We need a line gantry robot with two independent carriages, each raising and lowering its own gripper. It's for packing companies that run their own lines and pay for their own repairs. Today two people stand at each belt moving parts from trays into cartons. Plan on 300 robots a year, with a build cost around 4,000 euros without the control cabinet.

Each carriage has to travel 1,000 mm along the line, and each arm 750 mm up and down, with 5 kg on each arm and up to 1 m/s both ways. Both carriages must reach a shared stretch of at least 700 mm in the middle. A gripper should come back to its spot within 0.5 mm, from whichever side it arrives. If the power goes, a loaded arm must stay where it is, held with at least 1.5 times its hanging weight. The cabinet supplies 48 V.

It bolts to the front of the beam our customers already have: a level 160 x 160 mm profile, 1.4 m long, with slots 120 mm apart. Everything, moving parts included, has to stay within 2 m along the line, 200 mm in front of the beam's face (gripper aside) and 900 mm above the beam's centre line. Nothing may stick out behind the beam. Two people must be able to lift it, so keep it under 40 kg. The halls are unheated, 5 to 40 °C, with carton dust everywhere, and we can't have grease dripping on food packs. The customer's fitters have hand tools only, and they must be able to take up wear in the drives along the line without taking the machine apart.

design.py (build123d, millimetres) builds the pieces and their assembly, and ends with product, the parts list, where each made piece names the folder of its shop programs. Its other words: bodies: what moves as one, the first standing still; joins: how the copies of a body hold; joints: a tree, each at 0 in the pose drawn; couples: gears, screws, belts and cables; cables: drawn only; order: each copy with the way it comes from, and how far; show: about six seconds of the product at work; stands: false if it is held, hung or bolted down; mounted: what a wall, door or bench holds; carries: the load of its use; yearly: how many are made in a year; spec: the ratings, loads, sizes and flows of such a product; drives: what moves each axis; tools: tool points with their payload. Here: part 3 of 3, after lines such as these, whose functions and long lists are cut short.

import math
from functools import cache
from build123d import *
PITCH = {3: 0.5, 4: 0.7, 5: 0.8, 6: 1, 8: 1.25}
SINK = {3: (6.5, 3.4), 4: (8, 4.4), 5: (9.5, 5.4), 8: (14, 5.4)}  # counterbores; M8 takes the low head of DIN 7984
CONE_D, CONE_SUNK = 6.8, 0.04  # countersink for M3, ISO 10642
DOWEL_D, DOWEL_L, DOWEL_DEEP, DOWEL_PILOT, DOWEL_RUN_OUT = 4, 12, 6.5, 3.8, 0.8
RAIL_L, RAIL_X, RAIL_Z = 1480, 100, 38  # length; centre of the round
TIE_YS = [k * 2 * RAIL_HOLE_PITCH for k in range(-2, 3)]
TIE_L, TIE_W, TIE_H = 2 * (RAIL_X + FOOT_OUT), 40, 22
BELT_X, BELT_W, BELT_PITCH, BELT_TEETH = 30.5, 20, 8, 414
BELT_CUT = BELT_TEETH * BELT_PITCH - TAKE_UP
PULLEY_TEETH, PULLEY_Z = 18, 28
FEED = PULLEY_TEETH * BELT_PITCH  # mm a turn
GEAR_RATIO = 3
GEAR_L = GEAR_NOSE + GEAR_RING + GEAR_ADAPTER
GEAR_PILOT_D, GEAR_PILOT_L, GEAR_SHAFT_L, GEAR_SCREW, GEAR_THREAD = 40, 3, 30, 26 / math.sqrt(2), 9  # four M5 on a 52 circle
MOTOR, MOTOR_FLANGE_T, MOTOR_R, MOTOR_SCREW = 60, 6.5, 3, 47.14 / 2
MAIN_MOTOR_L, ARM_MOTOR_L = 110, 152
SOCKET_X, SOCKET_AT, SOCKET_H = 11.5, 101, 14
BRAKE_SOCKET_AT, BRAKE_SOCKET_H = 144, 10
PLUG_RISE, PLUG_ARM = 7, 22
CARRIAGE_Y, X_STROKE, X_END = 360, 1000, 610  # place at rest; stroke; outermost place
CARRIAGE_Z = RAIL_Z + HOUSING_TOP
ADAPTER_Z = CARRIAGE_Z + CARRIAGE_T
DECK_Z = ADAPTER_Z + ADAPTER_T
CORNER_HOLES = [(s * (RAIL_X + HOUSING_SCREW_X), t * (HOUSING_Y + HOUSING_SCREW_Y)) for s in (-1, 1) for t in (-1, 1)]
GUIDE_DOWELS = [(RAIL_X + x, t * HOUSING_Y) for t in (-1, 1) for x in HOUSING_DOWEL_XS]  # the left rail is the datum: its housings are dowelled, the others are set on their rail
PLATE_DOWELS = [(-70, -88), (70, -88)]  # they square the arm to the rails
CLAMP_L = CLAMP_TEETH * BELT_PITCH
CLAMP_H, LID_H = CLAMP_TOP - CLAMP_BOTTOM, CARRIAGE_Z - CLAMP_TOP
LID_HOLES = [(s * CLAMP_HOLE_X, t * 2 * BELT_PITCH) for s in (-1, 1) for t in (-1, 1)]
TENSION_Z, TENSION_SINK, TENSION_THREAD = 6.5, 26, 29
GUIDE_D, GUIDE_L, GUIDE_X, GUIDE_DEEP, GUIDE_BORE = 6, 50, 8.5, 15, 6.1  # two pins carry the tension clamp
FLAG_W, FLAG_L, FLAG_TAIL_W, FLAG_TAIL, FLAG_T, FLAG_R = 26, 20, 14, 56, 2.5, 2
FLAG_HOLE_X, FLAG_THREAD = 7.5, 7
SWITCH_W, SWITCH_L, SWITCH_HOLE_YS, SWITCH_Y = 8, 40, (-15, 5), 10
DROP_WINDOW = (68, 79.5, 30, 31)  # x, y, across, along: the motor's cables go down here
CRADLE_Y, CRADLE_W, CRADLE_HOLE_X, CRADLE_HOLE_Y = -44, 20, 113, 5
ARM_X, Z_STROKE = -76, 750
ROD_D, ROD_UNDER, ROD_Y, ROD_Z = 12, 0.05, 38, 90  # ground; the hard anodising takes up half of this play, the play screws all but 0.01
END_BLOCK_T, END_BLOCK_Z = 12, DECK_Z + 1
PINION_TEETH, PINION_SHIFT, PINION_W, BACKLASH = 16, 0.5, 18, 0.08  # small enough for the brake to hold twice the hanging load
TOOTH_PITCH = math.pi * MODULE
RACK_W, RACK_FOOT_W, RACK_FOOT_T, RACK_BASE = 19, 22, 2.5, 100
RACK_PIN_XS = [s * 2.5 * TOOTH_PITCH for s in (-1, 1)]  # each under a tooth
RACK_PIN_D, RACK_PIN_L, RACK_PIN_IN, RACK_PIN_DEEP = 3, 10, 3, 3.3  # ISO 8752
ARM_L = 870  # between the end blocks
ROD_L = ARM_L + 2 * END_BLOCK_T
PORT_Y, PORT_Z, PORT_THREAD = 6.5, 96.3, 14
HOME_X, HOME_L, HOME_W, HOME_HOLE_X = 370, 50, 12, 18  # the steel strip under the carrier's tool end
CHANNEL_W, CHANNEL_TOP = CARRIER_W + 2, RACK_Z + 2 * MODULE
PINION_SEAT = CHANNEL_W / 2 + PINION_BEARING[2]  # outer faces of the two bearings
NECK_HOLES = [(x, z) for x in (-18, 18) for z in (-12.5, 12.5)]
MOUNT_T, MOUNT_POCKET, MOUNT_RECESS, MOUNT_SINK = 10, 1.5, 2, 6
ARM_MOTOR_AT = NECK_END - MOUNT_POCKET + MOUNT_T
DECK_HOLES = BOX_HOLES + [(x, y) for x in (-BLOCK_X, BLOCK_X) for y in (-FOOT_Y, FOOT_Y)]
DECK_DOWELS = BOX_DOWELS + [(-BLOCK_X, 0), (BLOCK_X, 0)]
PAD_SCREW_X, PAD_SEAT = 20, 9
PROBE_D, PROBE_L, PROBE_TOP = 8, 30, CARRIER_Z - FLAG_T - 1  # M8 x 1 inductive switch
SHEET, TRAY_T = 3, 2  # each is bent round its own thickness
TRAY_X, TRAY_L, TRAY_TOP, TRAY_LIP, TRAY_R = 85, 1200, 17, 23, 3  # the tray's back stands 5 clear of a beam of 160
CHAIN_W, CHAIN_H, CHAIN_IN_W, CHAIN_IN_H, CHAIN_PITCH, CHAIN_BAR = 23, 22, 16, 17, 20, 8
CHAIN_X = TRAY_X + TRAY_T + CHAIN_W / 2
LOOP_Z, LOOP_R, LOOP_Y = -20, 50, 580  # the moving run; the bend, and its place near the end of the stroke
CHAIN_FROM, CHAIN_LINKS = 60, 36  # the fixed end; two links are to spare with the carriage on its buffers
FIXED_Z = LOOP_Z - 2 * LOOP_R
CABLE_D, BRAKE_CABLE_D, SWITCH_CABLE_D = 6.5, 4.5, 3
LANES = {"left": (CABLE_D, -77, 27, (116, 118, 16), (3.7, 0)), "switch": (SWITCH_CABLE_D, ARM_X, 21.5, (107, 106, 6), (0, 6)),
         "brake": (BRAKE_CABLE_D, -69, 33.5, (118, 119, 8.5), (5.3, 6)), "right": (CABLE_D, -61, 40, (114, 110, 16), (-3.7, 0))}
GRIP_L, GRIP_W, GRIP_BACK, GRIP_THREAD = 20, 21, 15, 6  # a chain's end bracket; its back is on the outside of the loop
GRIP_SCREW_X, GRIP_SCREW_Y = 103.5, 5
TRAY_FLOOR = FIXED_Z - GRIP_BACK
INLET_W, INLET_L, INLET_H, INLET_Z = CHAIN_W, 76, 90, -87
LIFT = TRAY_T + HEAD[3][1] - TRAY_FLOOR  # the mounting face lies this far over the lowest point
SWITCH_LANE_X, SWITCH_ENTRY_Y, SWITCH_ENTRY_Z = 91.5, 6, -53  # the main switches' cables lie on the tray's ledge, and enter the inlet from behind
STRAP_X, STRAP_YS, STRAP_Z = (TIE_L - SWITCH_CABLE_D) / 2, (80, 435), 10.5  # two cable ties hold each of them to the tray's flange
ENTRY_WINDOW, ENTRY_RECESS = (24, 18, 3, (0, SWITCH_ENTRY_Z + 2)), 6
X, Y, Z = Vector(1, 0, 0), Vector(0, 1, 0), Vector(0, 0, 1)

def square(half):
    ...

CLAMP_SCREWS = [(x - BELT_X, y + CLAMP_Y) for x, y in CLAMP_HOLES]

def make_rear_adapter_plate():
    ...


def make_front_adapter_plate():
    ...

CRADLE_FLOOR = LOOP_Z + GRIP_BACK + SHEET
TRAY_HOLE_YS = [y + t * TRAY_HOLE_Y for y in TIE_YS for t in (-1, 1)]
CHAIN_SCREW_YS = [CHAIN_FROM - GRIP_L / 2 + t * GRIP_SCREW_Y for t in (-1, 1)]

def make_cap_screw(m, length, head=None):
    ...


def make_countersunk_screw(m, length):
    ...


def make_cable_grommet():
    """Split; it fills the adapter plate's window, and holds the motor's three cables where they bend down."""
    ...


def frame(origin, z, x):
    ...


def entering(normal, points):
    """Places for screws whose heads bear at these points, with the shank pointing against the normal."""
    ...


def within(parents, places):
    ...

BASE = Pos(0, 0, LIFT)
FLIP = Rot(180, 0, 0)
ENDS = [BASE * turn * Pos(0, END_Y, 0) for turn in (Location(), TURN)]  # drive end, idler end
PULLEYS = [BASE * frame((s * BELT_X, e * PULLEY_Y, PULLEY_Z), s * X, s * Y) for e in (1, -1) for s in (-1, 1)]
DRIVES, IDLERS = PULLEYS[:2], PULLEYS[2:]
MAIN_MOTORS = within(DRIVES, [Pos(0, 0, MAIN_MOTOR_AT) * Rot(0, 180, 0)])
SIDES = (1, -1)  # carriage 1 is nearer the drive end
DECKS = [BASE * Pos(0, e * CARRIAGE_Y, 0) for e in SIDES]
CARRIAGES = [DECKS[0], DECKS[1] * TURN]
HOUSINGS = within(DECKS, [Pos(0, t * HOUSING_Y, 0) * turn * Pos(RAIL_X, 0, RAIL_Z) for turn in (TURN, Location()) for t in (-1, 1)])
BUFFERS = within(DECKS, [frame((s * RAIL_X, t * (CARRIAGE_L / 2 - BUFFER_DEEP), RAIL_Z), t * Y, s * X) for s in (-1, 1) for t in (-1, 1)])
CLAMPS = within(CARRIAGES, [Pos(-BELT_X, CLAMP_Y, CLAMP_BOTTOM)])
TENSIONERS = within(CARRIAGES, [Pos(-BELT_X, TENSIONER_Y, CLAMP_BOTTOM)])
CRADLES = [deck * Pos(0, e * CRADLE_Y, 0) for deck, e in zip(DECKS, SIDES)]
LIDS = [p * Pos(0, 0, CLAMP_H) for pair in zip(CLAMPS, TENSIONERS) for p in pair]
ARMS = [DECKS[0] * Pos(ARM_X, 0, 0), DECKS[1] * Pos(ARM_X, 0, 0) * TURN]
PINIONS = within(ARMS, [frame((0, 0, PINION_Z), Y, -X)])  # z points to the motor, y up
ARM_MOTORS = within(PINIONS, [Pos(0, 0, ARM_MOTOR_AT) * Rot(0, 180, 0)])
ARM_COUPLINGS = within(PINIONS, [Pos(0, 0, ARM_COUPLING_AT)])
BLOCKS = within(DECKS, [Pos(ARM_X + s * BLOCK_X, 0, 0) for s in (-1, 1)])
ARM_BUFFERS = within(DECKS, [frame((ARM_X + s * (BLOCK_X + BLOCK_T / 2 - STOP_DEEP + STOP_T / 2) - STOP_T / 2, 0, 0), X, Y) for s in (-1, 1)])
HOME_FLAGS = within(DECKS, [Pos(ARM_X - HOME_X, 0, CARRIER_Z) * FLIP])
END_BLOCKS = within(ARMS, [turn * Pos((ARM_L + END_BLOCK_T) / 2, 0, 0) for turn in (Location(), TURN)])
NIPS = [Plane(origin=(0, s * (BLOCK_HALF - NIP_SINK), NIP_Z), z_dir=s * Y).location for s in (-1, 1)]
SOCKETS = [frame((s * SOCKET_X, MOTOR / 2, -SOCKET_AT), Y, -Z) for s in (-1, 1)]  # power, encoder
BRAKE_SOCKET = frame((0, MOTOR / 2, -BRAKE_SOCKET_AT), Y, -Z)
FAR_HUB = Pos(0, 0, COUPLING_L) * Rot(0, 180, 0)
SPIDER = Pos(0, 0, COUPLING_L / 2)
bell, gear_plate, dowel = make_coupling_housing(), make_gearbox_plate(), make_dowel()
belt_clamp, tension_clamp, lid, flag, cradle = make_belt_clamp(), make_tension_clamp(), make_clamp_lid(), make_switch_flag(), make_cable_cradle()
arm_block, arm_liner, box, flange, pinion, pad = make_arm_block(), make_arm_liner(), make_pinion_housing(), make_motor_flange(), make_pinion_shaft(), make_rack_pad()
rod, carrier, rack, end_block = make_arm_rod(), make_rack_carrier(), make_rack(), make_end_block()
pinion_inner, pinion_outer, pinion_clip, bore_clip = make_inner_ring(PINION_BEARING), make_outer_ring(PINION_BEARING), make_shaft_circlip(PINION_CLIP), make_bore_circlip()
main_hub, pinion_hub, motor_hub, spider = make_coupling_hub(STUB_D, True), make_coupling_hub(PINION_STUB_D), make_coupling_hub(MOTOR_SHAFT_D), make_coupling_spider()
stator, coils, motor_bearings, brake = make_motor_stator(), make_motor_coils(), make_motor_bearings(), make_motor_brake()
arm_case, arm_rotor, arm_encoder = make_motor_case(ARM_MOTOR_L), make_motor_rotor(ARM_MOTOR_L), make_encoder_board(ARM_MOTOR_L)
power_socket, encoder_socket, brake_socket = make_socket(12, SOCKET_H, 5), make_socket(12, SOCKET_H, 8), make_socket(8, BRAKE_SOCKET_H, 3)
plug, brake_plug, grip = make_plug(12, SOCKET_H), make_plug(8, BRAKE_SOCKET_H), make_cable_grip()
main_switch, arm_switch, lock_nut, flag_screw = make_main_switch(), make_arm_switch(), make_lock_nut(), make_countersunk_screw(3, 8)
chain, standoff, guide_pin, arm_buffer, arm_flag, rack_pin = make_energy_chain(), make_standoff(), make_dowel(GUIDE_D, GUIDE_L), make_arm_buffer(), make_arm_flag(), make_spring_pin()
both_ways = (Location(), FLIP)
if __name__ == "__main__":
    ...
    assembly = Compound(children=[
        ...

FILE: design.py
        *[p * dowel for p in within(DECKS, [Pos(-x, y, CARRIAGE_Z - DOWEL_L / 2) for x, y in GUIDE_DOWELS])],  # Housing dowel
        *[p * dowel for p in within(CARRIAGES, [Pos(x, y, ADAPTER_Z - DOWEL_L / 2) for x, y in PLATE_DOWELS])],  # Plate dowel
        DECKS[0] * Pos(0, 0, ADAPTER_Z) * make_rear_adapter_plate(),  # Rear adapter plate-1
        DECKS[1] * Pos(0, 0, ADAPTER_Z) * make_front_adapter_plate(),  # Front adapter plate-1
        *[deck * Pos(-DROP_WINDOW[0], e * DROP_WINDOW[1], DECK_Z) * make_cable_grommet() for deck, e in zip(DECKS, SIDES)],  # Cable grommet
        *[p * make_cap_screw(8, 25) for p in within(DECKS, [Pos(x, y, DECK_Z - SINK[8][1]) for x, y in CORNER_HOLES])],  # Corner screw
        *[p * belt_clamp for p in CLAMPS],  # Belt clamp
        *[p * tension_clamp for p in TENSIONERS],  # Tension clamp
        *[p * guide_pin for p in within(CLAMPS, entering(Y, [(s * GUIDE_X, CLAMP_L / 2 - GUIDE_DEEP, TENSION_Z) for s in (-1, 1)]))],  # Guide pin
        *[p * lid for p in LIDS],  # Clamp lid
        *[p * make_countersunk_screw(3, 16) for p in within(LIDS, [Pos(x, y, LID_H - CONE_SUNK) for x, y in LID_HOLES])],  # Lid screw
        *[p * make_cap_screw(5, 20) for p in within(CARRIAGES, [Pos(x, y, ADAPTER_Z - SINK[5][1]) for x, y in CLAMP_SCREWS])],  # Clamp screw
        *[p * make_cap_screw(5, 60) for p in within(CLAMPS, entering(-Y, [(0, TENSION_SINK - CLAMP_L / 2, TENSION_Z)]))],  # Tension screw
        *[p * FLIP * flag for p in CLAMPS],  # Switch flag
        *[p * flag_screw for p in within(CLAMPS, entering(-Z, [(s * FLAG_HOLE_X, 0, CONE_SUNK - FLAG_T) for s in (-1, 1)]))],  # Flag screw
        *[p * cradle for p in CRADLES],  # Cable cradle
        *[p * make_cap_screw(3, 8) for p in within(CRADLES, [Pos(CRADLE_HOLE_X, t * CRADLE_HOLE_Y, ADAPTER_Z - SINK[3][1]) for t in (-1, 1)])],  # Cradle screw
        *[p * Pos(CHAIN_X, 0, LOOP_Z) * grip for p in CRADLES],  # Cable grip
        *[p * make_cap_screw(3, 8) for p in within(CRADLES, [Pos(GRIP_SCREW_X, t * GRIP_SCREW_Y, CRADLE_FLOOR) for t in (-1, 1)])],  # Grip screw

        *[p * arm_block for p in BLOCKS],  # Arm block
        *[p * arm_liner for p in within(BLOCKS, [frame((0, s * ROD_Y, ROD_Z), X, Y) for s in (-1, 1)])],  # Arm liner
        *[p * make_cap_screw(4, 16) for p in within(BLOCKS, NIPS)],  # Play screw
        *[p * arm_buffer for p in ARM_BUFFERS],  # Arm buffer
        *[p * box for p in ARMS],  # Pinion housing
        *[p * make_cap_screw(5, 14) for p in within(ARMS, entering(-Z, [(x, y, ADAPTER_Z + SINK[5][1]) for x, y in DECK_HOLES]))],  # Deck screw
        *[p * dowel for p in within(ARMS, [Pos(x, y, DECK_Z - DOWEL_L / 2) for x, y in DECK_DOWELS])],  # Deck dowel
        *[p * Pos(0, 0, DECK_Z) * pad for p in ARMS],  # Rack pad
        *[p * make_cap_screw(4, 16) for p in within(ARMS, [Pos(s * PAD_SCREW_X, 0, DECK_Z + PAD_SEAT) for s in (-1, 1)])],  # Pad screw
        *[p * Pos(0, 0, PROBE_TOP) * arm_switch for p in ARMS],  # Arm switch
        *[p * Pos(0, 0, DECK_Z) * lock_nut for p in ARMS],  # Switch nut
        *[p * Rot(0, 0, 90) * pinion for p in PINIONS],  # Pinion shaft
        *[p * Pos(0, 0, CHANNEL_W / 2) * pinion_inner for p in within(PINIONS, both_ways)],  # Pinion bearing inner ring
        *[p * Pos(0, 0, CHANNEL_W / 2) * pinion_outer for p in within(PINIONS, both_ways)],  # Pinion bearing outer ring
        *[p * Pos(0, 0, PINION_SEAT) * pinion_clip for p in within(PINIONS, both_ways)],  # Pinion circlip
        *[p * Rot(0, 180, 0) * Pos(0, 0, PINION_SEAT) * bore_clip for p in PINIONS],  # Bore circlip
        *[p * pinion_hub for p in ARM_COUPLINGS],  # Pinion hub
        *[p * FAR_HUB * motor_hub for p in ARM_COUPLINGS],  # Motor hub
        *[p * SPIDER * spider for p in ARM_COUPLINGS],  # Arm coupling spider
        *[p * Pos(0, 0, ARM_MOTOR_AT) * flange for p in PINIONS],  # Motor flange
        *[p * make_cap_screw(4, 10) for p in within(PINIONS, [Pos(x, y, ARM_MOTOR_AT - MOUNT_SINK) for x, y in NECK_HOLES])],  # Flange screw
        *[p * arm_case for p in ARM_MOTORS],  # Arm motor case
        *[p * stator for p in ARM_MOTORS],  # Arm motor stator
        *[p * coils for p in ARM_MOTORS],  # Arm motor coils
        *[p * motor_bearings for p in ARM_MOTORS],  # Arm motor bearings
        *[p * arm_rotor for p in ARM_MOTORS],  # Arm motor rotor
        *[p * brake for p in ARM_MOTORS],  # Arm motor brake
        *[p * arm_encoder for p in ARM_MOTORS],  # Arm motor encoder
        *[p * SOCKETS[0] * power_socket for p in ARM_MOTORS],  # Arm motor power socket
        *[p * SOCKETS[1] * encoder_socket for p in ARM_MOTORS],  # Arm motor encoder socket
        *[p * BRAKE_SOCKET * brake_socket for p in ARM_MOTORS],  # Arm motor brake socket
        *[p * SOCKETS[0] * plug for p in ARM_MOTORS],  # Power plug
        *[p * SOCKETS[1] * plug for p in ARM_MOTORS],  # Encoder plug
        *[p * BRAKE_SOCKET * brake_plug for p in ARM_MOTORS],  # Brake plug

        *[p * rod for p in within(ARMS, [frame((0, s * ROD_Y, ROD_Z), X, Y) for s in (-1, 1)])],  # Arm rod
        *[p * carrier for p in ARMS],  # Rack carrier
        *[p * rack for p in ARMS],  # Rack
        *[p * rack_pin for p in within(ARMS, [Pos(x, 0, RACK_BASE + RACK_PIN_IN) for x in RACK_PIN_XS])],  # Rack pin
        *[p * arm_flag for p in HOME_FLAGS],  # Arm flag
        *[p * flag_screw for p in within(HOME_FLAGS, [Pos(s * HOME_HOLE_X, 0, FLAG_T - CONE_SUNK) for s in (-1, 1)])],  # Arm flag screw
        *[p * end_block for p in END_BLOCKS],  # End block
        *[p * make_cap_screw(4, 16) for p in within(END_BLOCKS, NIPS)],  # Rod screw
        *[p * make_cap_screw(4, 20) for p in within(END_BLOCKS, entering(X, [(END_BLOCK_T / 2 - SINK[4][1], s * PORT_Y, PORT_Z) for s in (-1, 1)]))],  # Carrier screw
    ])


# ================================================================ the product
ALLOY, PROFILE, STAINLESS, POLYMER = "aluminium 6061-T6", "aluminium 6063-T6", "stainless steel 304", "acetal (POM)"  # the bearing polymer is a filled grade
BLACK, BRIGHT, MOTOR_PAINT = "#3a3a3a anodised aluminium", "aluminium", "#3c3c3c paint"
MAIN_MOTOR = "stepper motor NEMA 24, 60 x 110, 3.5 N m, 4.2 A, 48 V, with 500-line encoder and M12 sockets"
ARM_MOTOR = "stepper motor NEMA 24, 60 x 152, 3.5 N m, 4.2 A, 48 V, with 500-line encoder, 24 V 1 N m brake and M12 sockets"
GEARBOX = f"planetary gearbox size 60, {GEAR_RATIO}:1, 28 N m, keyed shaft 14, input clamp for NEMA 23/24"
MAIN_COUPLING, ARM_COUPLING = "jaw coupling size 14 with clamp hubs, bores 14 and 14 with keyways, 12.5 N m", "jaw coupling size 14 with clamp hubs, bores 8 and 10, 12.5 N m"


def made(name, material, finish, **more):
    return {name: {"folder": name.lower().replace(" ", "_"), "material": material, "finish": finish, **more}}


def bought(name, sold_as, material, finish, grams, **more):
    return {name: {"bought": sold_as, "material": material, "finish": finish, "grams": grams, **more}}


def standard(sold_as, *names):
    return {name: {"bought": sold_as, "finish": "stainless steel"} for name in names}


def thread(male, d, start, end, pitch=None):
    return {"male": male, "d": d, "pitch": pitch or PITCH[d], "from": list(start), "to": list(end)}


def low_head(name, length):
    return bought(name, f"low head socket screw DIN 7984 M8x{length}", STAINLESS, "stainless steel", 4 + 0.32 * length, threads=[thread(True, 8, (0, 0, 0), (0, 0, -length))])


def motor_pieces(name, sold_as, socket_finish, case_grams, **socket):
    return {**bought(f"{name} case", sold_as, "die-cast aluminium", MOTOR_PAINT, case_grams), **bought(f"{name} stator", sold_as, "laminated steel", "steel", 215),
            **bought(f"{name} coils", sold_as, "copper", "copper", 108), **bought(f"{name} bearings", sold_as, "bearing steel", "steel", 24),
            **bought(f"{name} rotor", sold_as, "steel", "ground steel", 300), **bought(f"{name} encoder", sold_as, "FR4", "green plastic", 16),
            **bought(f"{name} power socket", sold_as, "brass", socket_finish, 10, **socket), **bought(f"{name} encoder socket", sold_as, "brass", socket_finish, 10, **socket)}

SOCKET_THREAD, PLUG_THREAD = [thread(True, 12, (0, 0, 3), (0, 0, SOCKET_H), 1)], [thread(False, 12, (0, 0, 5), (0, 0, SOCKET_H), 1)]
PIECES = {
    **made("Main rail", PROFILE, BRIGHT), **made("Cross tie", ALLOY, BLACK), **made("End plate", ALLOY, BLACK),
    **made("Pulley cheek", ALLOY, BLACK), **made("Drive cheek", ALLOY, BLACK),
    **made("Drive shaft", "stainless steel 303", "stainless steel"), **made("Idler shaft", "stainless steel 303", "stainless steel"),
    **made("Coupling housing", ALLOY, BLACK), **made("Gearbox plate", ALLOY, BLACK), **made("Chain tray", "aluminium 5052-H32", BRIGHT),
    **made("Bearing housing", PROFILE, BRIGHT), **made("Rail liner", POLYMER, "#9a9a96 plastic", flexible=True), **made("Buffer pad", "rubber NBR", "black rubber"),
    **made("Carriage plate", ALLOY, BLACK), **made("Rear adapter plate", ALLOY, BRIGHT), **made("Front adapter plate", ALLOY, BRIGHT),
    **made("Belt clamp", ALLOY, BLACK), **made("Tension clamp", ALLOY, BLACK), **made("Clamp lid", ALLOY, BLACK),
    **made("Switch flag", "steel DC01", "zinc steel"), **made("Cable cradle", STAINLESS, "stainless steel"),
    **made("Arm block", ALLOY, BLACK), **made("Arm liner", POLYMER, "#4a4a4a plastic", flexible=True), **made("Pinion housing", ALLOY, BLACK), **made("Motor flange", ALLOY, BLACK),
    **made("Pinion shaft", "stainless steel 303", "stainless steel"), **made("Rack pad", POLYMER, "black plastic"),
    **made("Arm rod", ALLOY, BRIGHT), **made("Rack carrier", PROFILE, BLACK), **made("Rack", POLYMER, "#b0b0b0 plastic"), **made("End block", ALLOY, BLACK),
    **made("Arm buffer", "rubber NBR", "black rubber"), **made("Arm flag", "steel DC01", "zinc steel"),

    **motor_pieces("Main motor", MAIN_MOTOR, "nickel", 900),
    **motor_pieces("Arm motor", ARM_MOTOR, "black plastic", 950, threads=SOCKET_THREAD),
    **bought("Arm motor brake", ARM_MOTOR, "steel", "zinc steel", 200),
    **bought("Arm motor brake socket", ARM_MOTOR, "brass", "black plastic", 5, threads=[thread(True, 8, (0, 0, 3), (0, 0, BRAKE_SOCKET_H), 1)]),
    **bought("Gearbox nose", GEARBOX, "steel", "steel", 200, threads=[thread(False, 5, (x, y, 0), (x, y, GEAR_THREAD)) for x, y in square(GEAR_SCREW)]),
    **bought("Gearbox bearings", GEARBOX, "bearing steel", "steel", 64), **bought("Gearbox ring", GEARBOX, "steel", "#3c3c3c blackened steel", 255),
    **bought("Gearbox adapter", GEARBOX, "aluminium", BRIGHT, 180, threads=[thread(False, 5, (x, y, GEAR_L), (x, y, GEAR_L - GEAR_THREAD - 1)) for x, y in square(MOTOR_SCREW)]),
    **bought("Gearbox carrier", GEARBOX, "steel", "ground steel", 235), **bought("Gearbox sun", GEARBOX, "steel", "ground steel", 110),
    **bought("Main coupling hub", MAIN_COUPLING, "aluminium", BRIGHT, 21), **bought("Main coupling spider", MAIN_COUPLING, "TPU", "red plastic", 4),
    **bought("Pinion hub", ARM_COUPLING, "aluminium", BRIGHT, 23), **bought("Motor hub", ARM_COUPLING, "aluminium", BRIGHT, 24), **bought("Arm coupling spider", ARM_COUPLING, "TPU", "red plastic", 4),
    **bought("Pulley", f"timing pulley HTD 8M, {PULLEY_TEETH} teeth, 20 mm belt, bore 15, keyway", "aluminium 6061", BRIGHT, 80),
    **bought("Belt", f"timing belt HTD 8M, 20 wide, polyurethane with steel cords, open, {BELT_CUT} long", "rubber", "#dcdcdc rubber", 420, flexible=True),
    **bought("Pulley key", "parallel key DIN6885 A 5 x 5 x 20, steel C45", "steel C45", "bright steel", 3.7),
    **bought("Coupling key", "parallel key DIN6885 A 5 x 5 x 12, steel C45", "steel C45", "bright steel", 2.1), **bought("Nose key", "parallel key DIN6885 A 5 x 5 x 12, steel C45", "steel C45", "bright steel", 2.1),
    **bought("Guide pin", "hardened dowel pin 6 m6 x 50, steel, ISO 8734", "bearing steel", "ground steel", 11),
    **bought("Rack pin", "slotted spring pin ISO 8752 3 x 10, heavy duty, 6.32 kN", "spring steel", "oiled spring steel", 0.326, flexible=True),
    **bought("Pulley circlip", "shaft circlip DIN 471 15 x 1, groove 14.3 x 1.1", "spring steel", "blackened spring steel", 0.7),
    **bought("Pinion circlip", "shaft circlip DIN 471 12 x 1, groove 11.5 x 1.1", "spring steel", "steel", 0.5),
    **bought("Bore circlip", "bore circlip DIN 472 28 x 1.2, groove 29.4 x 1.3", "spring steel", "steel", 1.8),
    **standard("BEARING 6002", "Pulley bearing inner ring", "Pulley bearing outer ring"), **standard("BEARING 6001", "Pinion bearing inner ring", "Pinion bearing outer ring"),
    **bought("Main switch", "inductive proximity switch 8 x 8 x 40, 24 V PNP, 2 mm, with cable", "brass", "nickel", 14),
    **bought("Arm switch", "inductive proximity switch M8 x 1 x 30, 24 V PNP, 2 mm, with cable", "stainless steel", "nickel", 9, threads=[thread(True, 8, (0, 0, 0), (0, 0, -PROBE_L), 1)]),
    **bought("Power plug", "moulded right-angle cordset M12, 5 pins, 60 V, 6 A", "PA66", "black plastic", 16, threads=PLUG_THREAD),
    **bought("Encoder plug", "moulded right-angle cordset M12, 8 pins, 30 V, 2 A", "PA66", "black plastic", 16, threads=PLUG_THREAD),
    **bought("Brake plug", "moulded right-angle cordset M8, 3 pins, 60 V, 3 A", "PA66", "black plastic", 7, threads=[thread(False, 8, (0, 0, 5), (0, 0, BRAKE_SOCKET_H), 1)]),
    **bought("Energy chain", f"energy chain {CHAIN_IN_W} x {CHAIN_IN_H} inside, bend radius {LOOP_R}, {CHAIN_LINKS} links of {CHAIN_PITCH}, with a fixed end bracket and strain relief", "PA66", "black plastic", 170,
             threads=[thread(False, 3, (0, y, TRAY_FLOOR), (0, y, TRAY_FLOOR + GRIP_THREAD)) for y in CHAIN_SCREW_YS]),
    **bought("Cable grip", f"moving end bracket for an energy chain {CHAIN_IN_W} x {CHAIN_IN_H}, with strain relief clamp and M3 inserts", "PA66", "black plastic", 10,
             threads=[thread(False, 3, (GRIP_SCREW_X - CHAIN_X, t * GRIP_SCREW_Y, GRIP_BACK), (GRIP_SCREW_X - CHAIN_X, t * GRIP_SCREW_Y, GRIP_BACK - GRIP_THREAD)) for t in (-1, 1)]),
    **bought("Cable grommet", "split cable grommet 30 x 31 for three cables", "rubber", "black rubber", 8),
    **bought("Cable tie", "cable tie 2.5 x 100, nylon, 80 N", "PA66", "black plastic", 0.3, flexible=True),
    **bought("Inlet", "connection box with clamping cable entries and a 72-pole plug insert, 250 V, 10 A", "die-cast aluminium", "dark grey paint", 260),
    **low_head("Rail screw", 20), **low_head("Housing screw", 16), **low_head("Corner screw", 25),
    **standard("ISO4762 M8x30", "Pinch screw"), **standard("ISO4762 M5x25", "Cheek screw"), **standard("ISO4762 M5x12", "Gearbox screw"),
    **standard("ISO4762 M5x14", "Motor screw", "Deck screw"), **standard("ISO4762 M5x20", "Clamp screw"), **standard("ISO4762 M5x60", "Tension screw"),  # the tension screw has a clamping coat, DIN 267-28
    **standard("ISO4762 M4x18", "Lock screw"), **standard("ISO4762 M4x12", "Coupling housing screw"), **standard("ISO4762 M4x10", "Flange screw"),
    **standard("ISO4762 M4x16", "Play screw", "Pad screw", "Rod screw"), **standard("ISO4762 M4x20", "Carrier screw", "Inlet screw"),
    **standard("ISO4762 M3x8", "Switch screw", "Cradle screw", "Grip screw"), **standard("ISO4762 M3x6", "Chain screw"),
    **standard("ISO10642 M3x8", "Flag screw"), **standard("ISO10642 M3x16", "Lid screw"), "Arm flag screw": {"bought": "ISO10642 M3x8", "finish": "zinc steel"},
    **standard("ISO7380 M4x10", "Tray screw"), **standard("STANDOFF M4x8", "Inlet standoff"),
    **standard("ISO2338 4x12", "Cheek dowel", "Deck dowel", "Housing dowel", "Plate dowel"), **standard("ISO4035 M8x1", "Switch nut"),
}


def share(k, *names, each=1):
    """The copies of these pieces that belong to unit k (from 0), where every unit has so many of each."""
    return [f"{name}-{k * each + i + 1}" for name in names for i in range(each)]


def one(name, k):
    return f"{name}-{k + 1}"


def world(place, point=(0, 0, 0)):
    return [round(v, 3) for v in (place * Pos(point)).position]


def way(place, direction):
    return [round(v, 6) + 0.0 for v in (place * Pos(direction)).position - place.position]


def put(copies, place=None, direction=None, travel=40, **more):
    step = {"put": copies if isinstance(copies, list) else [copies], **more}
    return {**step, "from": way(place, direction), "travel": travel} if direction else step


ADAPTERS = ["Rear adapter plate-1", "Front adapter plate-1"]
MOTOR_PARTS = ("case", "stator", "coils", "bearings", "encoder", "power socket", "encoder socket")
GEARBOX_PARTS = ("Gearbox nose", "Gearbox bearings", "Gearbox ring", "Gearbox adapter", "Gearbox carrier", "Gearbox sun")
BODIES, JOINS, JOINTS, COUPLES, DRIVE_LIST, TOOLS = {"frame": []}, [], [], [], [], []


def arm_motor(k):
    return share(k, *[f"Arm motor {part}" for part in MOTOR_PARTS + ("brake", "brake socket")])


def wheel(n):
    """What turns with pulley n."""
    return [one("Drive shaft", n) if n < 2 else one("Idler shaft", n - 2), *share(n, "Pulley", "Pulley key"), *share(n, "Pulley bearing inner ring", "Pulley circlip", each=2)]


def cheeks(n):
    """The outer and the inner cheek of pulley n."""
    return [one("Drive cheek", n) if n < 2 else one("Pulley cheek", n + 2), one("Pulley cheek", n)]


def hinge(name, on, place, axis):
    return {"name": name, "type": "hinge", "on": on, "moves": name, "at": world(place), "axis": axis}


for n in range(4):
    shaft = wheel(n)[0]
    JOINS += [[ring, shaft, "press"] for ring in share(n, "Pulley bearing inner ring", each=2)] + [[clip, shaft, "snap"] for clip in share(n, "Pulley circlip", each=2)]
JOINS += [[standoff, "Chain tray-1", "press"] for standoff in share(0, "Inlet standoff", each=4)]
JOINS += [[strap, "Chain tray-1", "tie"] for strap in share(0, "Cable tie", each=4)]
for k, e in enumerate(SIDES):
    x_axis, z_axis, carriage, arm = f"X{k + 1}", f"Z{k + 1}", f"carriage {k + 1}", f"arm {k + 1}"
    BODIES[carriage] = [ADAPTERS[k], *arm_motor(k),
                        *share(k, "Carriage plate", "Belt clamp", "Tension clamp", "Tension screw", "Switch flag", "Cable cradle", "Cable grip", "Cable grommet", "Pinion housing", "Rack pad", "Arm switch", "Switch nut",
                               "Bore circlip", "Motor flange", "Power plug", "Encoder plug", "Brake plug"),
                        *share(k, "Clamp lid", "Clamp screw", "Guide pin", "Flag screw", "Cradle screw", "Grip screw", "Plate dowel", "Arm block", "Arm buffer", "Pad screw", "Pinion bearing outer ring", each=2),
                        *share(k, "Bearing housing", "Rail liner", "Buffer pad", "Housing screw", "Housing dowel", "Corner screw", "Arm liner", "Play screw", "Deck dowel", "Flange screw", each=4),
                        *share(k + 2, "Motor screw", each=4), *share(k, "Lid screw", "Deck screw", each=8)]
    BODIES[arm] = [*share(k, "Rack carrier", "Rack", "Arm flag"), *share(k, "Arm rod", "End block", "Rack pin", "Arm flag screw", each=2), *share(k, "Rod screw", "Carrier screw", each=4)]
    BODIES[f"{x_axis} pulley"] = wheel(k) + share(k, "Main coupling hub", each=2) + share(k, "Coupling key", "Main coupling spider", "Gearbox carrier")
    BODIES[f"{x_axis} idler"] = wheel(k + 2)
    BODIES[f"{x_axis} rotor"] = share(k, "Main motor rotor", "Gearbox sun")
    BODIES[f"{z_axis} pinion"] = share(k, "Pinion shaft", "Pinion hub", "Motor hub", "Arm coupling spider", "Arm motor rotor") + share(k, "Pinion bearing inner ring", "Pinion circlip", each=2)

    JOINTS += [{"name": x_axis, "type": "slide", "on": "frame", "moves": carriage, "at": world(DECKS[k], (0, 0, RAIL_Z)), "axis": [0, 1, 0], "range": sorted(e * (y - CARRIAGE_Y) for y in (X_END - X_STROKE, X_END)),
                "after": {f"X{2 - k}": e * (CARRIAGE_Y - X_END)}},  # for the whole stroke the other carriage is parked at its end
               {"name": z_axis, "type": "slide", "on": carriage, "moves": arm, "at": world(ARMS[k], (0, 0, ROD_Z)), "axis": [1, 0, 0], "range": [-Z_STROKE / 2, Z_STROKE / 2]},
               hinge(f"{x_axis} pulley", "frame", DRIVES[k], [-1, 0, 0]), hinge(f"{x_axis} idler", "frame", IDLERS[k], [-1, 0, 0]), hinge(f"{x_axis} rotor", "frame", MAIN_MOTORS[k], [-1, 0, 0]),
               hinge(f"{z_axis} pinion", carriage, PINIONS[k], [0, -1, 0])]
    COUPLES += [{"follows": f"{x_axis} pulley", "drive": x_axis, "ratio": 360 / FEED, "between": [one("Pulley", k), one("Belt clamp", k)], "belt": one("Belt", k)},
                {"follows": f"{x_axis} idler", "drive": f"{x_axis} pulley", "between": [one("Pulley", k + 2), one("Pulley", k)], "belt": one("Belt", k)},
                {"follows": f"{x_axis} rotor", "drive": f"{x_axis} pulley", "ratio": GEAR_RATIO, "between": [one("Gearbox sun", k), one("Gearbox carrier", k)], "unit": True},
                {"follows": f"{z_axis} pinion", "drive": z_axis, "ratio": 360 / (PINION_TEETH * TOOTH_PITCH), "between": share(k, "Pinion shaft", "Rack")}]
    # at 48 V the motors give 0.9 N m at 1,200 to 1,250 rpm and 3.1 N m from rest; the arms' drivers allow 2.1 N m, for the rack's teeth
    DRIVE_LIST += [{"joint": x_axis, "by": share(k, "Main motor case", "Main motor rotor"), "rated": 110, "peak": 390, "speed": 1000},
                   {"joint": z_axis, "by": share(k, "Arm motor case", "Arm motor rotor"), "rated": 110, "peak": 265, "speed": 1000, "brake": True}]
    TOOLS.append({"on": one("End block", k + 1), "at": world(DECKS[k], (ARM_X - ROD_L / 2, 0, ROD_Z)), "payload_kg": 5})  # drawn right in, it stays 22 clear of the carriage

    JOINS += [[liner, housing, "snap"] for liner, housing in zip(share(k, "Rail liner", each=4), share(k, "Bearing housing", each=4))]
    JOINS += [[pad, housing, "glue"] for pad, housing in zip(share(k, "Buffer pad", each=4), share(k, "Bearing housing", each=4))]
    JOINS += [[liner, one("Arm block", 2 * k + i // 2), "snap"] for i, liner in enumerate(share(k, "Arm liner", each=4))]
    JOINS += [[pad, guide, "glue"] for pad, guide in zip(share(k, "Arm buffer", each=2), share(k, "Arm block", each=2))]
    JOINS += [[pin, one(host, k), "press"] for name, host in (("Guide pin", "Belt clamp"), ("Rack pin", "Rack carrier")) for pin in share(k, name, each=2)]
    JOINS += [[end, rod, "clamp"] for end in share(k, "End block", each=2) for rod in share(k, "Arm rod", each=2)]
    JOINS += [[one("End plate", k), rail, "clamp"] for rail in share(0, "Main rail", each=2)]
    JOINS.append([one("Cable grommet", k), ADAPTERS[k], "press"])  # the rubber is 0.5 over size when free
    JOINS += [[ring, one("Pinion shaft", k), "press"] for ring in share(k, "Pinion bearing inner ring", each=2)] + [[clip, one("Pinion shaft", k), "snap"] for clip in share(k, "Pinion circlip", each=2)]
    JOINS.append(share(k, "Bore circlip", "Pinion housing") + ["snap"])
    JOINS += [[hub, shaft, "clamp"] for hub, shaft in zip(share(k, "Main coupling hub", each=2), share(k, "Drive shaft", "Gearbox carrier"))]
    JOINS += [share(k, *pair) + ["clamp"] for pair in (("Gearbox sun", "Main motor rotor"), ("Pinion hub", "Pinion shaft"), ("Motor hub", "Arm motor rotor"))]


def bearing_steps(kind, n, place):
    """Two bearings and their circlips go onto a shaft from its two ends."""
    return [step for i, s in enumerate((1, -1)) for step in (put(share(2 * n + i, f"{kind} bearing inner ring", f"{kind} bearing outer ring"), place, s * Z), put(one(f"{kind} circlip", 2 * n + i), place, s * Z))]


def pulley_unit(n):
    place = PULLEYS[n]
    return {"group": f"pulley unit {n + 1}", "steps": [put(wheel(n)[0]), put(one("Pulley key", n), place, X), put(one("Pulley", n), place, -Z, 50), *bearing_steps("Pulley", n, place),
                                                       put(cheeks(n)[0], place, Z), put(cheeks(n)[1], place, -Z)]}


def end_unit(k):
    place, screws = ENDS[k], share(k, "Cheek screw", each=8)
    return {"group": f"end {k + 1}", "steps": [put(one("End plate", k)), put(share(k, "Cheek dowel", each=4), place, Y), *[put(f"@pulley unit {2 * k + i + 1}", place, Y) for i in range(2)], put(screws, place, -Y)]}


def housing_unit(n):
    return {"group": f"housing {n + 1}", "steps": [put(one("Bearing housing", n)), put(one("Rail liner", n), HOUSINGS[n], Y, 50), put(one("Buffer pad", n), BUFFERS[n], Z, 10)]}


def tray_unit():
    return {"group": "tray", "steps": [put("Chain tray-1"), put(share(0, "Inlet standoff", each=4), BASE, -X), put("Inlet-1", BASE, X), put(share(0, "Inlet screw", each=4), BASE, X),
                                       put(share(0, "Energy chain", each=2), BASE, X), put(share(0, "Chain screw", each=4), BASE, -Z)]}


def housing_steps(k):
    """A carriage's housings are slid onto the rails from its end, the inner pair first."""
    return [put(f"@housing {4 * k + i + 1}", CARRIAGES[k], Y, 500) for i in ((0, 2, 1, 3), (1, 3, 0, 2))[k]]


def belt_steps(k):
    """The belt is closed and tensioned in the open, before its carriage covers the clamps."""
    place = CARRIAGES[k]
    return [put(one("Belt", k), in_place="threaded"),
            {"group": f"clamp {k + 1}", "steps": [put(one("Belt clamp", k)), put(one("Switch flag", k), BASE, -Z), put(share(k, "Flag screw", each=2), BASE, -Z),
                                                  put(share(k, "Guide pin", each=2), place, Y), put(one("Tension clamp", k), place, Y), put(one("Tension screw", k), place, -Y, 70)]},
            put(f"@clamp {k + 1}", path=[way(place, move) for move in (-5 * Z, BELT_X * X, 60 * Z)]), put(share(k, "Clamp lid", each=2), BASE, Z), put(share(k, "Lid screw", each=8), BASE, Z)]


def carriage_steps(k):
    return [put(share(k, "Housing dowel", each=4), BASE, Z), put(one("Carriage plate", k), BASE, Z), put(share(k, "Housing screw", each=4), BASE, Z), put(share(k, "Clamp screw", each=2), BASE, Z),
            {"group": f"cradle {k + 1}", "steps": [put(one("Cable grip", k)), put(one("Cable cradle", k), BASE, Z), put(share(k, "Grip screw", each=2), BASE, Z, 15)]},
            put(f"@cradle {k + 1}", BASE, X, 50), put(share(k, "Cradle screw", each=2), BASE, Z), put(share(k, "Plate dowel", each=2), BASE, Z)]


def motor_screw_steps(n, place):
    """The screws are laid into the motor's corner flutes from the side."""
    screws = share(n, "Motor screw", each=4)
    return [put(screws[2 * i:2 * i + 2], path=[way(place, -20 * Z), way(place, s * 30 * X)]) for i, s in enumerate((-1, 1))]


def main_drive_steps(k):
    place = DRIVES[k]
    return [put(one("Coupling key", k), path=[way(place, 6 * X), way(place, 20 * Z)]), put(share(k, "Main coupling hub", each=2) + share(k, "Main coupling spider"), place, Z), put(one("Coupling housing", k), place, Z, 50), put(share(k, "Coupling housing screw", each=4), place, Z),
            {"group": f"gearbox {k + 1}", "steps": [put(share(k, *GEARBOX_PARTS)), put(one("Gearbox plate", k), place, -Z), put(share(k, "Gearbox screw", each=4), place, -Z)]},
            put(one("Nose key", k), place, X, 12), put(f"@gearbox {k + 1}", place, Z, 50), put(share(k, "Lock screw", each=2), place, Y),
            put(share(k, *[f"Main motor {part}" for part in MOTOR_PARTS + ("rotor",)]), place, Z), *motor_screw_steps(k, MAIN_MOTORS[k])]


def arm_steps(k):
    place, axle, blocks, ends = ARMS[k], PINIONS[k], share(k, "Arm block", each=2), share(k, "End block", each=2)
    guides = [{"group": f"guide {2 * k + i + 1}", "steps": [put(name), put(share(2 * k + i, "Arm liner", each=2), place, X, 30), put(one("Arm buffer", 2 * k + i), BASE, (2 * i - 1) * X, 15),
                                                            *[put(screw, BASE, s * Y) for screw, s in zip(share(2 * k + i, "Play screw", each=2), (-1, 1))]]} for i, name in enumerate(blocks)]
    closing = [step for i, (end, s) in enumerate(zip(ends, (1, -1))) for step in
               (put(end, place, s * X), put(share(2 * k + i, "Carrier screw", each=2), place, s * X), *[put(screw, place, t * s * Y) for screw, t in zip(share(2 * k + i, "Rod screw", each=2), (-1, 1))])]
    return [*guides,
            {"group": f"pinion {k + 1}", "steps": [put(one("Pinion shaft", k)), *bearing_steps("Pinion", k, axle)]},
            {"group": f"rack {k + 1}", "steps": [put(one("Rack carrier", k)), put(one("Rack", k), place, X, ARM_L), put(share(k, "Rack pin", each=2), BASE, -Z),
                                                 put(one("Arm flag", k), BASE, -Z), put(share(k, "Arm flag screw", each=2), BASE, -Z)]},
            {"group": f"pinion box {k + 1}", "steps": [put(one("Pinion housing", k)), put(f"@pinion {k + 1}", axle, -Z, 75), put(one("Bore circlip", k), axle, -Z),
                                                       put(one("Motor flange", k), axle, Z), put(share(k, "Flange screw", each=4), axle, Z)]},
            {"group": f"arm {k + 1}", "steps": [put(ADAPTERS[k]), put(one("Cable grommet", k), BASE, Z, 15), put(share(k, "Deck dowel", each=4), BASE, Z), put(one("Arm switch", k), BASE, Z), put(one("Switch nut", k), BASE, Z),
                                                *[put("@" + guide["group"], BASE, Z) for guide in guides], put(one("Rack pad", k), BASE, Z), put(share(k, "Pad screw", each=2), BASE, Z),
                                                put(f"@rack {k + 1}", BASE, Z), put(share(k, "Arm rod", each=2), place, X, ARM_L), put(f"@pinion box {k + 1}", BASE, Z, 60),
                                                put(share(k, "Deck screw", each=8), BASE, -Z), *closing]},
            put(f"@arm {k + 1}", BASE, Z), put(share(k, "Corner screw", each=4), BASE, Z),
            {"group": f"arm motor {k + 1}", "steps": [put(arm_motor(k) + share(k, "Arm motor rotor")), put(share(k, "Motor hub", "Arm coupling spider", "Pinion hub"), axle, -Z)]},
            put(f"@arm motor {k + 1}", axle, Z, 50), *motor_screw_steps(k + 2, ARM_MOTORS[k]), put(share(k, "Power plug", "Encoder plug", "Brake plug"), BASE, Z, 20)]


# Every screw but the tension screws goes in with medium thread-locker. The right rail's screws and its housings' are drawn tight once both carriages run freely.
# Each play screw is closed until the arm begins to drag, and eased until it falls by its own weight: that leaves about 0.01 of play, 0.1 each way at the extended tool.
ORDER = [put(share(0, "Cross tie", each=len(TIE_YS))), put(share(0, "Main rail", each=2), BASE, Z), put(share(0, "Rail screw", each=2 * len(TIE_YS)), BASE, Z),
         put(share(0, "Main switch", each=2), BASE, Z), put(share(0, "Switch screw", each=4), BASE, Z),
         tray_unit(), put("@tray", BASE, X, 50), put(share(0, "Tray screw", each=len(TRAY_HOLE_YS)), BASE, X), put(share(0, "Cable tie", each=4), in_place="tied"),
         *[housing_unit(n) for n in range(8)], *[pulley_unit(n) for n in range(4)], *housing_steps(0), *housing_steps(1),
         *[step for k in range(2) for step in (end_unit(k), put(f"@end {k + 1}", ENDS[k], Y), put(share(k, "Pinch screw", each=2), BASE, Z))],
         *[step for steps in (belt_steps, carriage_steps, main_drive_steps, arm_steps) for k in range(2) for step in steps(k)]]


def on_side(k, body, run):
    """Points and directions of a run that is given for carriage 1, on that carriage at rest or on the frame."""
    e, shift = SIDES[k], 0 if body == "frame" else CARRIAGE_Y
    return [[body, [round(c, 2) for c in (x, e * (y + shift), z + LIFT)], [round(c, 3) + 0.0 for c in (v.X, e * v.Y, v.Z)]] for (x, y, z), v in run]


def carriage_cable(k, kind, start):
    """From its plug round the motor's rear, down through the adapter plate, across in the carriage plate, round the right rail, and through the chain to the inlet."""
    d, drop_x, cross_y, (down_x, side_x, side_z), (across, outward) = LANES[kind]
    x0, y0, z0 = start[0], SIDES[k] * start[1] - CARRIAGE_Y, start[2] - LIFT
    r, rear, under, level = 20, ARM_MOTOR_AT + ARM_MOTOR_L + 8, DECK_Z + 6.5, CARRIAGE_Z + 5
    dive, sweep, over, bend_y = DROP_WINDOW[1] + 2, r * math.sin(math.radians(60)), RAIL_X - 3, 7
    run = [((x0, y0, z0), Y), ((x0, rear, z0), Y), ((x0, rear + r, z0 - r), -Z), ((drop_x, rear + r, under + r), -Z), ((drop_x, rear, under), -Y),
           ((drop_x, dive + sweep, under), -Y), ((drop_x, dive, (under + level) / 2), (-Y).rotate(Axis.X, 60)), ((drop_x, dive - sweep, level), -Y),
           ((drop_x, cross_y + r, level), -Y), ((drop_x + r, cross_y, level), X)]
    if kind == "switch":
        run = [((x0, y0, z0), -Z), ((x0, y0 + 3 * d, z0 - 3 * d), Y), ((x0 + 11, cross_y, level - 5), X.rotate(Axis.Y, -30)), ((x0 + 26, cross_y, level), X)]
    lane, top, grip_from = CHAIN_X + across, LOOP_Z + outward, CRADLE_Y - GRIP_L / 2
    turn_y, turn = grip_from - 4, Vector(lane - side_x, 0, top - side_z)
    run += [((over, cross_y, level), X), ((over + r, cross_y, level - r), -Z), ((down_x, bend_y, level - r + bend_y - cross_y), -Y), ((side_x, turn_y, side_z), -Y),
            (((side_x + lane) / 2, turn_y - turn.length / 2, (side_z + top) / 2), turn.normalized()), ((lane, turn_y, top), Y), ((lane, grip_from + GRIP_L, top), Y)]
    loop = [((lane, LOOP_Y, top), Y), ((lane, LOOP_Y + LOOP_R + outward, LOOP_Z - LOOP_R), -Z), ((lane, LOOP_Y, FIXED_Z - outward), -Y), ((lane, INLET_L / 2, FIXED_Z - outward), -Y)]
    return {"d": d, "finish": "black rubber", "through": on_side(k, f"carriage {k + 1}", run) + on_side(k, "frame", loop)}


def moving_run(k):
    return {"d": CHAIN_H, "finish": "black plastic", "through": on_side(k, f"carriage {k + 1}", [((CHAIN_X, CRADLE_Y + GRIP_L / 2, LOOP_Z), Y)]) + on_side(k, "frame", [((CHAIN_X, LOOP_Y, LOOP_Z), Y)])}


def fixed_cable(d, corners):
    """Along straight runs on the frame, with a bend of three diameters at each corner."""
    points = [Vector(p) + LIFT * Z for p in corners]
    runs = [(b - a).normalized() for a, b in zip(points, points[1:])]
    marks = [(points[0], runs[0])]
    for corner, before, after in zip(points[1:], runs, runs[1:]):
        reach = 3 * d * math.tan(math.radians(before.get_angle(after)) / 2)
        marks += [(corner - before * reach, before), (corner + after * reach, after)]
    marks.append((points[-1], runs[-1]))
    return {"d": d, "finish": "black rubber", "through": [["frame", [round(c, 2) for c in p], [round(c, 3) + 0.0 for c in v]] for p, v in marks]}


def main_switch_cable(k):
    """From its switch along the edge of its tie, under the right rail, along the tray's flange through two cable ties and the next tie's notch, and behind the tray to the inlet."""
    e, top, lying = SIDES[k], TIE_H + SWITCH_W / 2, SWITCH_CABLE_D / 2 + 0.2
    end, edge, behind = TIE_YS[-1] + SWITCH_Y - SWITCH_L / 2, TIE_YS[-1] - TIE_W / 2 + 0.5, TRAY_X - lying
    (inner, outer), straight = STRAP_YS, 10
    corners = [(-e * BELT_X, end, top), (-e * BELT_X, edge, top), (BELT_X + 13, edge, TIE_H + lying), (BELT_X + 21, edge - 6, TIE_H + lying), (BELT_X + 35, edge - 6, STRAP_Z), (STRAP_X, edge - 6, STRAP_Z),
               (STRAP_X, outer - straight, STRAP_Z), (SWITCH_LANE_X, TIE_YS[-2] + TIE_W, lying), (SWITCH_LANE_X, TIE_YS[-2] - TIE_W, lying), (STRAP_X, inner + straight, STRAP_Z),
               (STRAP_X, inner - straight, STRAP_Z), (behind, 50, lying), (behind, 38, lying), (behind, SWITCH_ENTRY_Y, SWITCH_ENTRY_Z + 22), (behind, SWITCH_ENTRY_Y, SWITCH_ENTRY_Z),
               (TRAY_X + TRAY_T + ENTRY_RECESS, SWITCH_ENTRY_Y, SWITCH_ENTRY_Z)]
    return fixed_cable(SWITCH_CABLE_D, [(x, e * y, z) for x, y, z in corners])


CABLES = []
for k, motor in enumerate(ARM_MOTORS):
    left, right = sorted(world(motor * socket, (PLUG_ARM, 0, SOCKET_H + PLUG_RISE)) for socket in SOCKETS)
    CABLES += [carriage_cable(k, "left", left), carriage_cable(k, "right", right), carriage_cable(k, "switch", world(ARMS[k], (0, 0, PROBE_TOP - PROBE_L))),
               carriage_cable(k, "brake", world(motor * BRAKE_SOCKET, (PLUG_ARM * 8 / 12, 0, BRAKE_SOCKET_H + PLUG_RISE * 8 / 12))), moving_run(k), main_switch_cable(k)]

product = {
    "name": "Dual-carriage line gantry, 1000 x 750 mm, 5 kg",
    "yearly": 300,
    "pieces": PIECES,
    "bodies": BODIES,
    "joins": JOINS,
    "joints": JOINTS,
    "couples": COUPLES,
    "drives": DRIVE_LIST,
    "tools": TOOLS,
    # Electrics. The cabinet is left out. Its leads plug into the base's connectors: Inlet-1 (72 contacts of 10 A) and the fixed main motors' own sockets.
    #   48 V, 20 A   motor supply -> stop relay -> a 6.3 A fuse each -> the power stages of four two-phase stepper drivers, 4.2 A a phase, 6 A peak
    #   24 V, 5 A    logic supply -> 5 A fuse -> controller, the four drivers' logic inputs and the stop relay; behind it a 1 A fuse for each of the two brake outputs
    #                (0.45 A each), and one 0.5 A fuse for the four switches (10 mA each)
    #   5 V, 0.2 A   from each driver's 24 V logic to its own encoder, so that the axes keep their places through a stop
    #   X1, X2 motor      drivers 1, 2   4 x 0.75 mm2 + earth   the cabinet's M12 lead -> Main motor power socket-1, -2
    #   X1, X2 encoder    drivers 1, 2   8 x 0.14 mm2, RS422    the cabinet's M12 lead -> Main motor encoder socket-1, -2
    #   X1, X2 switch     inputs 1, 2    3 x 0.14 mm2           Inlet-1, 3 mm cable on the tray's ledge -> Main switch-1, -2
    #   Z1, Z2 motor      drivers 3, 4   4 x 0.75 mm2 + earth   Inlet-1, 6.5 mm cable, energy chain -> Power plug-1, -2
    #   Z1, Z2 encoder    drivers 3, 4   8 x 0.14 mm2, RS422    Inlet-1, 6.5 mm cable, energy chain -> Encoder plug-1, -2
    #   Z1, Z2 brake      outputs 1, 2   2 x 0.34 mm2           Inlet-1, 4.5 mm cable, energy chain -> Brake plug-1, -2; it closes without current
    #   Z1, Z2 switch     inputs 3, 4    3 x 0.14 mm2           Inlet-1, 3 mm cable, energy chain -> Arm switch-1, -2
    #   These take 42 contacts and the four screens 4 more; the rest, and two spare lanes in each chain, are for grippers, which bring their own chain along the arm.
    #   The chains' cables are made for bends of 7.5 diameters. Each motor's case has its earth core; there is no mains and no fan on the robot.
    #   The stop button on the cabinet works both channels of the stop relay, in stop category 1 (IEC 60204-1): the drivers brake every axis under power, from 1 m/s in 0.2 s
    #   and 55 mm on X, 90 mm on Z, and the brakes close at rest. After 0.3 s the relay's delayed contacts cut the 48 V and both brake outputs, whatever the drivers do.
    #   Both supplies are buffered for that time, and a mains failure starts the same stop. The controller always keeps these distances to the ends and between the carriages.
    #   Until tests show a liner friction under 0.12, it holds a carriage to 0.25 m/s while its arm is lowered by more than 250 mm.
    #   The arms home upward first, then the carriages toward their own ends, at 50 mm/s.
    #   Belts and racks are open: the robot works behind the guard of its machine, whose door switch is in the same circuit.
    "cables": CABLES,
    "order": ORDER,
    # The film only shows the motions: in it carriages pass 0.25 m/s with their arms lowered by more than 250 mm, which the controller doesn't allow yet.
    "show": [{"move": {"X1": 200, "X2": 300}, "seconds": 1}, {"move": {"Z1": -370, "Z2": -370}, "seconds": 1}, {"move": {"Z1": 300, "Z2": 300}, "seconds": 1},
             {"move": {"X1": -400, "X2": -220}, "seconds": 1}, {"move": {"Z1": -370, "Z2": -370}, "seconds": 1}, {"move": {"X1": 0, "X2": 0, "Z1": 0, "Z2": 0}, "seconds": 1}],
    "carries": [{"on": [tool["on"]], "newtons": 50, "way": [-1, 0, 0]} for tool in TOOLS],  # in service the arms hang plumb
    "stands": False,
    "mounted": share(0, "Cross tie", each=len(TIE_YS)),  # the chain tray and the main drives reach past the mounting face, beside the beam and beyond its end
    "spec": {"grams": 31000, "volts": 48,
             "loads": [{"on": "Pulley-1", "newtons": 1200, "way": [0, -1, 0]}]},  # both runs of a belt, with the motor's peak force
}
